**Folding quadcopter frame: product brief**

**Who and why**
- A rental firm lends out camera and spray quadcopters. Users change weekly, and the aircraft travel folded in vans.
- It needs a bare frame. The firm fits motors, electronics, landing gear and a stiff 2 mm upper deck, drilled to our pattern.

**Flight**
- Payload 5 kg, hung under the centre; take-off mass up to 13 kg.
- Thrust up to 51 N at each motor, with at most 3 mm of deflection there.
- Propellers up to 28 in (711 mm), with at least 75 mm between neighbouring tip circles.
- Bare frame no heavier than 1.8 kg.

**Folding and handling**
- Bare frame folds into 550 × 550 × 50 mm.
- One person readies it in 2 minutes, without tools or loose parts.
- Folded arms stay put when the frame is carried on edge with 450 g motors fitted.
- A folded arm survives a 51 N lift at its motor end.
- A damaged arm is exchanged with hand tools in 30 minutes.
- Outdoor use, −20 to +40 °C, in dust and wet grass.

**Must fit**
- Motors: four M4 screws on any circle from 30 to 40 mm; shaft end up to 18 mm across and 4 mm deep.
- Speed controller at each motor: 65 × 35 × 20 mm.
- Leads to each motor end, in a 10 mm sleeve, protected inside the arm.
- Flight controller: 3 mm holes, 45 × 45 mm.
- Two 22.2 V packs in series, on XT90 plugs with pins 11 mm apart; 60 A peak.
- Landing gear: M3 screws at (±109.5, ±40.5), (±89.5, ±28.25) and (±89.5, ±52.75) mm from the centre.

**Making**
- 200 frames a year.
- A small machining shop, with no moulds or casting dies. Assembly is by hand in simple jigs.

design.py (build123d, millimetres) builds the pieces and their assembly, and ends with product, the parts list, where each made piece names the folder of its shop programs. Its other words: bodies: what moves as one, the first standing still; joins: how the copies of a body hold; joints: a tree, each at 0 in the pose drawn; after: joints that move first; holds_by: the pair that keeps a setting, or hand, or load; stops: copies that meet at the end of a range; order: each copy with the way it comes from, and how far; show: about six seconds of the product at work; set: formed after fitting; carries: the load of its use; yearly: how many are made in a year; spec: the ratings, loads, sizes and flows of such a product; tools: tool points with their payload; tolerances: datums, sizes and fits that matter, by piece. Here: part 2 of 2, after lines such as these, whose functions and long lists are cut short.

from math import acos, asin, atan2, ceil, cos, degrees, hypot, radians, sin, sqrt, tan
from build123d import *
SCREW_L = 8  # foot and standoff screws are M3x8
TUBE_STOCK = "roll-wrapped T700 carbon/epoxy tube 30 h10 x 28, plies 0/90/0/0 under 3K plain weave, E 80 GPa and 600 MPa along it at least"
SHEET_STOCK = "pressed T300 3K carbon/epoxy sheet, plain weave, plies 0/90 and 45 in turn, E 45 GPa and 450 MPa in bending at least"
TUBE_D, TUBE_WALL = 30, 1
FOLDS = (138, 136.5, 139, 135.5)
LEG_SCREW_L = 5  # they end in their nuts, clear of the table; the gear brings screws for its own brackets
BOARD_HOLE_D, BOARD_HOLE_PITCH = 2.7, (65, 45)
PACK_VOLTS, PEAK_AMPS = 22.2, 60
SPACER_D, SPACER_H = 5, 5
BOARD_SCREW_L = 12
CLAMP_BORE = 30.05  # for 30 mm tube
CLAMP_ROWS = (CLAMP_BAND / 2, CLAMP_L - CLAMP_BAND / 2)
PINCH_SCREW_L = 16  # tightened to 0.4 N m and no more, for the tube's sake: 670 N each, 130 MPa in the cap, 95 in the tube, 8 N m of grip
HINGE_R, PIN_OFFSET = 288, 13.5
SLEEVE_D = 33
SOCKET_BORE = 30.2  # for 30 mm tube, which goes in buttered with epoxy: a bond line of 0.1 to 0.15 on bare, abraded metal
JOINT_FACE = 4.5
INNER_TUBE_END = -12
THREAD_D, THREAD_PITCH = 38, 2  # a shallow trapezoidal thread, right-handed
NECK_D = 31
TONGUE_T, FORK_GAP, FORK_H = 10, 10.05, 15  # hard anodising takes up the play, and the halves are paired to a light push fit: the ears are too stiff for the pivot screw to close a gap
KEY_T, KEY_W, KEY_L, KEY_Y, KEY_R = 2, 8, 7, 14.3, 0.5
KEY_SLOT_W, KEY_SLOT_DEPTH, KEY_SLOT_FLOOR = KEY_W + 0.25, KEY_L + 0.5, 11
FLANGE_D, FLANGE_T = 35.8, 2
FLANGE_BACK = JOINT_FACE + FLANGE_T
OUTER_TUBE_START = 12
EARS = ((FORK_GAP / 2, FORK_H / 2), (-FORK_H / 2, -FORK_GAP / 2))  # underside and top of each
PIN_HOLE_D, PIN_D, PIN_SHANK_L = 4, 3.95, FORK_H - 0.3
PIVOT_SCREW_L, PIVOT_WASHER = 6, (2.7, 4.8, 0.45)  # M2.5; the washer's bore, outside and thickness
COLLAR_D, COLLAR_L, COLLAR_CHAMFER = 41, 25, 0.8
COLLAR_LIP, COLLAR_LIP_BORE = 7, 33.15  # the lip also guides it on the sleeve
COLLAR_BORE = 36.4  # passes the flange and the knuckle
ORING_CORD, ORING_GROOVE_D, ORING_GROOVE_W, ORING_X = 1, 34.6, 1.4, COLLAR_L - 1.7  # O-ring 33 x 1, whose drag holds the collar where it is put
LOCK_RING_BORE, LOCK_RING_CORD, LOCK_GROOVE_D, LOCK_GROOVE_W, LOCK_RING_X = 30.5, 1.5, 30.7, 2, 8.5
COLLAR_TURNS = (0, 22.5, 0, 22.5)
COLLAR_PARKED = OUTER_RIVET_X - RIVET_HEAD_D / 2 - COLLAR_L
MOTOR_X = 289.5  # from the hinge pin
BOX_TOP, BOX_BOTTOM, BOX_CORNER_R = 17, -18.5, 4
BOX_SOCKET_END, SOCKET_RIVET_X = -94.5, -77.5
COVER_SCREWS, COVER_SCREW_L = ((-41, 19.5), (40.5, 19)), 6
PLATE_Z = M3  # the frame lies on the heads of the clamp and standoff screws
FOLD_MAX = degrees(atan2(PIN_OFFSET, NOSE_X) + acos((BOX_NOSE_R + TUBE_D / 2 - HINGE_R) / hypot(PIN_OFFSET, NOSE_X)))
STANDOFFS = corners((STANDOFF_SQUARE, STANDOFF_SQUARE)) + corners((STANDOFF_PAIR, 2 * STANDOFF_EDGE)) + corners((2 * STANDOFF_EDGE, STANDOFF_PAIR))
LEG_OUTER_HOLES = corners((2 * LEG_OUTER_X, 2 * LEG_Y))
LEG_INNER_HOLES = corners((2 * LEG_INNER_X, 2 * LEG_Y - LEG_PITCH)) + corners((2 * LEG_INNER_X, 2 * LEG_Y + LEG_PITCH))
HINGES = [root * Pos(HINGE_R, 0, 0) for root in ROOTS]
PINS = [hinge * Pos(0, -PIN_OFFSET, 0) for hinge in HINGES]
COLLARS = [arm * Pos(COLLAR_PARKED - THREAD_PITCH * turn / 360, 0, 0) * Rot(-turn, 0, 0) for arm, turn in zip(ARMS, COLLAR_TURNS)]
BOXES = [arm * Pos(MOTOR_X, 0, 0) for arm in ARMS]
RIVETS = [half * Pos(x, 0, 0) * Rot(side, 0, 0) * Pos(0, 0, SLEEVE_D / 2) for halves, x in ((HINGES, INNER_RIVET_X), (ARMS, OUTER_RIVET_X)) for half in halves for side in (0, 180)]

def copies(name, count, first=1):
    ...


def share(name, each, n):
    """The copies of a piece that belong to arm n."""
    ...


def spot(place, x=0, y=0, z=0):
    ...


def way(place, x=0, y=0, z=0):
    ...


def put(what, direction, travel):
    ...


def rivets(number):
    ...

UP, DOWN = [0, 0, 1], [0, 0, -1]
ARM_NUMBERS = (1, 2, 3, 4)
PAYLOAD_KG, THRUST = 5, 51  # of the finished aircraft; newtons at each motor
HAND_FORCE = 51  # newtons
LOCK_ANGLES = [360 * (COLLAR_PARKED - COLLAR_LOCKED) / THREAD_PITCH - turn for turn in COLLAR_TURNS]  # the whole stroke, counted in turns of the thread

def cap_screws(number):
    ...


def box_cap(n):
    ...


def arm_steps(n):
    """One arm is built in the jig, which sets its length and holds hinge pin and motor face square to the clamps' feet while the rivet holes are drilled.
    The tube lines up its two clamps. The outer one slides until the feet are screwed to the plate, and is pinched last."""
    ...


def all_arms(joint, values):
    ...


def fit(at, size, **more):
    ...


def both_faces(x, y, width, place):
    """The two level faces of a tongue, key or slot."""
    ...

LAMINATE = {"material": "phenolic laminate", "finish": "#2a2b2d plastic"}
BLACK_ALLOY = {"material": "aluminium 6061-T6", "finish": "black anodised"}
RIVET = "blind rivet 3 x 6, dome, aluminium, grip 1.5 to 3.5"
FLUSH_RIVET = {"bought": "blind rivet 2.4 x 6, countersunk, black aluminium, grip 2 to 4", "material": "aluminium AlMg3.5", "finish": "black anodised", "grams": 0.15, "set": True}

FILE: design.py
# The frame comes without top plate, legs, motors, controllers, battery, plugs or wires, so it has no drives and no cables.
# It flies only with a top plate of SHEET_STOCK, 2 thick, screwed to the 12 standoffs and 16 clamp posts: the one plate bears the thrust (172 MPa) but is too soft for it.
# Full thrust on a straight arm gives 14.5 N m at the lock and 22 N m at the outer clamp: 35 MPa in the tube, and 2 mm of bend at the motor.
# Supply rail, once it is wired: two 6S packs in series on the board's two XT90 places give 44.4 V, 30 A in hover and 60 A at full lift, to its plus and minus areas.
# From there each arm has a clear way of WIRE_BORE through tubes and hinge to its controller bay, and two wire slots up to the motor.
# The fold draws 27 mm of lead, which slides in the tubes from a loop at the centre.
product = {
    "name": "Folding quadcopter frame, 30 mm carbon arms",
    "yearly": 200,
    "pieces": {
        "Centre plate": {"folder": "centre_plate", **LAMINATE, "stock": SHEET_STOCK},
        "Inner tube": {"folder": "inner_tube", **LAMINATE, "stock": TUBE_STOCK},
        "Outer tube": {"folder": "outer_tube", **LAMINATE, "stock": TUBE_STOCK},
        "Box cover": {"folder": "box_cover", **LAMINATE, "stock": SHEET_STOCK},
        "Clamp body": {"folder": "clamp_body", **BLACK_ALLOY},
        "Clamp cap": {"folder": "clamp_cap", **BLACK_ALLOY},
        "Threaded hinge half": {"folder": "threaded_half", **BLACK_ALLOY},
        "Forked hinge half": {"folder": "forked_half", **BLACK_ALLOY},
        "Lock collar": {"folder": "lock_collar", **BLACK_ALLOY},
        "Motor box": {"folder": "motor_box", **BLACK_ALLOY},
        "Hinge pin": {"folder": "hinge_pin", "material": "stainless steel 420", "finish": "stainless steel"},
        "Standoff": {"folder": "standoff", "material": "aluminium 6061-T6", "finish": "#c0281e anodised"},
        "Power board": {"folder": "power_board", "material": "FR4", "finish": "green"},
        **{name: {"bought": f"ISO4762 M3x{SCREW_L}", "finish": "stainless steel"} for name in ("Standoff screw", "Clamp foot screw")},
        "Clamp pinch screw": {"bought": f"ISO4762 M3x{PINCH_SCREW_L}", "finish": "stainless steel"},
        "Outer bracket screw": {"bought": f"ISO4762 M3x{LEG_SCREW_L}", "finish": "stainless steel"},
        "Inner bracket screw": {"bought": f"ISO7380 M3x{LEG_SCREW_L}", "finish": "stainless steel"},
        "Bracket nut": {"bought": "ISO4032 M3", "finish": "stainless steel"},
        "Board screw": {"bought": f"ISO7045 M2.5x{BOARD_SCREW_L}", "finish": "stainless steel"},
        "Board nut": {"bought": "ISO4032 M2.5", "finish": "stainless steel"},
        "Board spacer": {"bought": f"round spacer M2.5 x {SPACER_H}, bore {BOARD_HOLE_D}, outside {SPACER_D}, nylon", "material": "pa6", "finish": "natural white nylon", "grams": 0.079},
        "Cover screw": {"bought": f"ISO7380 M2.5x{COVER_SCREW_L}", "finish": "stainless steel"},
        "Pivot screw": {"bought": f"ISO7380 M2.5x{PIVOT_SCREW_L}", "finish": "stainless steel"},
        "Pivot spring washer": {"bought": "conical spring washer Schnorr S2.5, 2.7 x 4.8 x 0.45, stainless", "material": "stainless spring steel 301", "finish": "stainless steel", "grams": 0.04},
        "Lock O-ring": {"bought": f"ORING {LOCK_RING_BORE}x{LOCK_RING_CORD}", "material": "rubber NBR", "finish": "black rubber"},
        "Collar O-ring": {"bought": f"ORING {SLEEVE_D}x{ORING_CORD}", "material": "rubber NBR", "finish": "black rubber"},
        "Blind rivet body": {"bought": RIVET, "material": "aluminium AlMg3.5", "finish": "aluminium", "grams": 0.13, "set": True},
        "Blind rivet mandrel": {"bought": RIVET, "material": "mild steel", "finish": "zinc steel", "grams": 0.17},
        "Crown rivet": FLUSH_RIVET,
        "Socket rivet": FLUSH_RIVET,
    },
    "bodies": {
        "centre": ["Centre plate-1"],
        **{f"outer arm {n}": [f"{name}-{n}" for name in ("Forked hinge half", "Lock O-ring", "Hinge pin", "Pivot screw", "Pivot spring washer", "Outer tube", "Motor box", "Box cover")]
           + rivets(2 * n + 7) + rivets(2 * n + 8) + share("Socket rivet", 2, n) + [f"Clamp cap-{box_cap(n)}"] + cap_screws(box_cap(n)) + share("Cover screw", 4, n) for n in ARM_NUMBERS},
        **{f"collar {n}": [f"Lock collar-{n}", f"Collar O-ring-{n}"] for n in ARM_NUMBERS},
    },
    "joins": [
        *[[half, f"Inner tube-{n}", "clamp"] for n in ARM_NUMBERS for half in share("Clamp body", 2, n) + share("Clamp cap", 2, n)],
        *[[half, f"Outer tube-{n}", "clamp"] for n in ARM_NUMBERS for half in (f"Motor box-{n}", f"Clamp cap-{box_cap(n)}")],
        *[[*rivets(number), "crimp"] for number in range(1, len(RIVETS) + 1)],  # the mandrel's head is wedged in the body as the rivet is pulled
        *[[f"{tube}-{n}", f"{socket}-{n}", "glue"] for n in ARM_NUMBERS
          for tube, socket in (("Inner tube", "Threaded hinge half"), ("Outer tube", "Forked hinge half"))],
    ],
    "joints": [
        *[{"name": f"fold {n}", "type": "hinge", "on": "centre", "moves": f"outer arm {n}", "at": spot(pin), "axis": UP, "range": [fold - FOLD_MAX, fold],
           "holds_by": [f"Forked hinge half-{n}", f"Threaded hinge half-{n}"]} for n, pin, fold in zip(ARM_NUMBERS, PINS, FOLDS)],
        # The collar slides freely over the knuckle and turns only for the last 6.5 mm, on the inner arm's thread
        *[{"name": f"lock {n}", "type": "screw", "on": f"outer arm {n}", "moves": f"collar {n}", "at": spot(collar), "axis": way(collar, -1), "pitch": THREAD_PITCH,
           "range": [-turn, lock], "after": {f"fold {n}": fold}, "holds_by": [f"Collar O-ring-{n}", f"Forked hinge half-{n}"]}
          for n, collar, fold, turn, lock in zip(ARM_NUMBERS, COLLARS, FOLDS, COLLAR_TURNS, LOCK_ANGLES)],
    ],
    "stops": [
        *[{"joint": f"fold {n}", "at": fold, "between": [f"Forked hinge half-{n}", f"Threaded hinge half-{n}"]} for n, fold in zip(ARM_NUMBERS, FOLDS)],
        *[{"joint": f"fold {n}", "at": fold - FOLD_MAX, "between": [f"Motor box-{n}", f"Inner tube-{ARM_NUMBERS[n - 2]}"]} for n, fold in zip(ARM_NUMBERS, FOLDS)],
        *[{"joint": f"lock {n}", "at": lock, "between": [f"Lock collar-{n}", f"Forked hinge half-{n}"]} for n, lock in zip(ARM_NUMBERS, LOCK_ANGLES)],
        *[{"joint": f"lock {n}", "at": -turn, "between": [f"Lock collar-{n}", rivets(2 * n + 7)[0]]} for n, turn in zip(ARM_NUMBERS, COLLAR_TURNS)],
    ],
    "order": [
        {"put": ["Centre plate-1"]},
        put(copies("Board spacer", 4), UP, 10),
        put(["Power board-1"], UP, 40),
        put(copies("Board screw", 4), UP, 15),
        put(copies("Board nut", 4), DOWN, 8),
        put(copies("Outer bracket screw", len(LEG_OUTER_HOLES)) + copies("Inner bracket screw", len(LEG_INNER_HOLES)), UP, 12),
        put(copies("Bracket nut", len(LEG_OUTER_HOLES + LEG_INNER_HOLES)), DOWN, 10),
        put(copies("Standoff", len(STANDOFFS)), UP, 10),
        put(copies("Standoff screw", len(STANDOFFS)), DOWN, 12),
        *[step for n in ARM_NUMBERS for step in arm_steps(n)],
    ],
    "show": [
        {"move": all_arms("fold {}", FOLDS), "seconds": 2.5},
        {"move": all_arms("lock {}", LOCK_ANGLES), "seconds": 3.5},
    ],
    "tools": [{"on": "Centre plate-1", "at": [0, 0, PLATE_Z], "payload_kg": PAYLOAD_KG}],  # it hangs between the legs of the finished aircraft
    "carries": [{"on": ["Centre plate-1"], "newtons": round(9.81 * PAYLOAD_KG)}],
    "tolerances": {
        "Threaded hinge half": {"general": "ISO 2768-fH", "datums": [[JOINT_FACE, 0, NECK_D / 2 - 1], [INNER_TUBE_END - 5, SOCKET_BORE / 2, 0]],
                                "features": [fit([0, -PIN_OFFSET, 0], "H7", position=0.05), fit([INNER_TUBE_END - 5, SOCKET_BORE / 2, 0], "H9"),
                                             *both_faces(0, PIN_HOLE_D - PIN_OFFSET - 1, TONGUE_T, 0.015), *both_faces(0, KEY_Y, KEY_SLOT_W, 0.03)]},
        "Forked hinge half": {"general": "ISO 2768-fH", "datums": [[JOINT_FACE, 0, NECK_D / 2 - 1], [OUTER_TUBE_START + 5, SOCKET_BORE / 2, 0]],
                              "features": [fit([0, -PIN_OFFSET, sum(EARS[0]) / 2], "H7", position=0.05), fit([OUTER_TUBE_START + 5, SOCKET_BORE / 2, 0], "H9"),
                                           fit([COLLAR_PARKED, SLEEVE_D / 2, 0], "h8"), fit([LOCK_RING_X, LOCK_GROOVE_D / 2, 0], "h9"), fit([FLANGE_BACK - 1, FLANGE_D / 2, 0], "h10"),
                                           *both_faces(PIN_HOLE_D - 1, -PIN_OFFSET, FORK_GAP, 0.015), *both_faces(0, KEY_Y, KEY_W, 0.03)]},
        "Hinge pin": {"general": "ISO 2768-fH", "features": [fit([PIN_D / 2, 0, -PIN_SHANK_L / 2], "h7")]},
        "Lock collar": {"general": "ISO 2768-fH", "datums": [[COLLAR_L - COLLAR_LIP, 0, FLANGE_D / 2 - 0.5], [COLLAR_L - COLLAR_LIP / 2, COLLAR_LIP_BORE / 2, 0]],
                        "features": [*[fit([x, COLLAR_LIP_BORE / 2, 0], "H8") for x in (COLLAR_L - COLLAR_LIP / 2, COLLAR_L - 0.5)], fit([ORING_X, ORING_GROOVE_D / 2, 0], "H9"),
                                     fit([COLLAR_L - COLLAR_LIP - 2, COLLAR_BORE / 2, 0], "H10")]},
        "Clamp body": {"general": "ISO 2768-fH", "features": [fit([CLAMP_ROWS[1], 0, -CLAMP_BORE / 2], "H8")]},
        "Clamp cap": {"general": "ISO 2768-fH", "features": [fit([CLAMP_ROWS[0], 0, TUBE_D / 2], "H9")]},
        "Motor box": {"general": "ISO 2768-mK", "features": [fit([SOCKET_RIVET_X, 0, CLAMP_BORE / 2], "H8")]},
    },
    "spec": {
        "grams": 1550,
        "volts": 2 * PACK_VOLTS,  # the board's rating: nothing feeds it until its plugs are soldered in
        "loads": [
            # Flight: the thrust of the straight, locked arm, where it enters the inner arm. It acts only with the top plate on
            *[{"on": f"Threaded hinge half-{n}", "newtons": THRUST, "way": UP, "at": spot(hinge, MOTOR_X, z=BOX_TOP)} for n, hinge in zip(ARM_NUMBERS, HINGES)],
            # Handling: a hand lifts a folded arm by its motor box, and the knuckle alone bears it
            *[{"on": f"Motor box-{n}", "newtons": HAND_FORCE, "way": UP, "at": spot(box, z=BOX_TOP)} for n, box in zip(ARM_NUMBERS, BOXES)],
        ],
    },
}
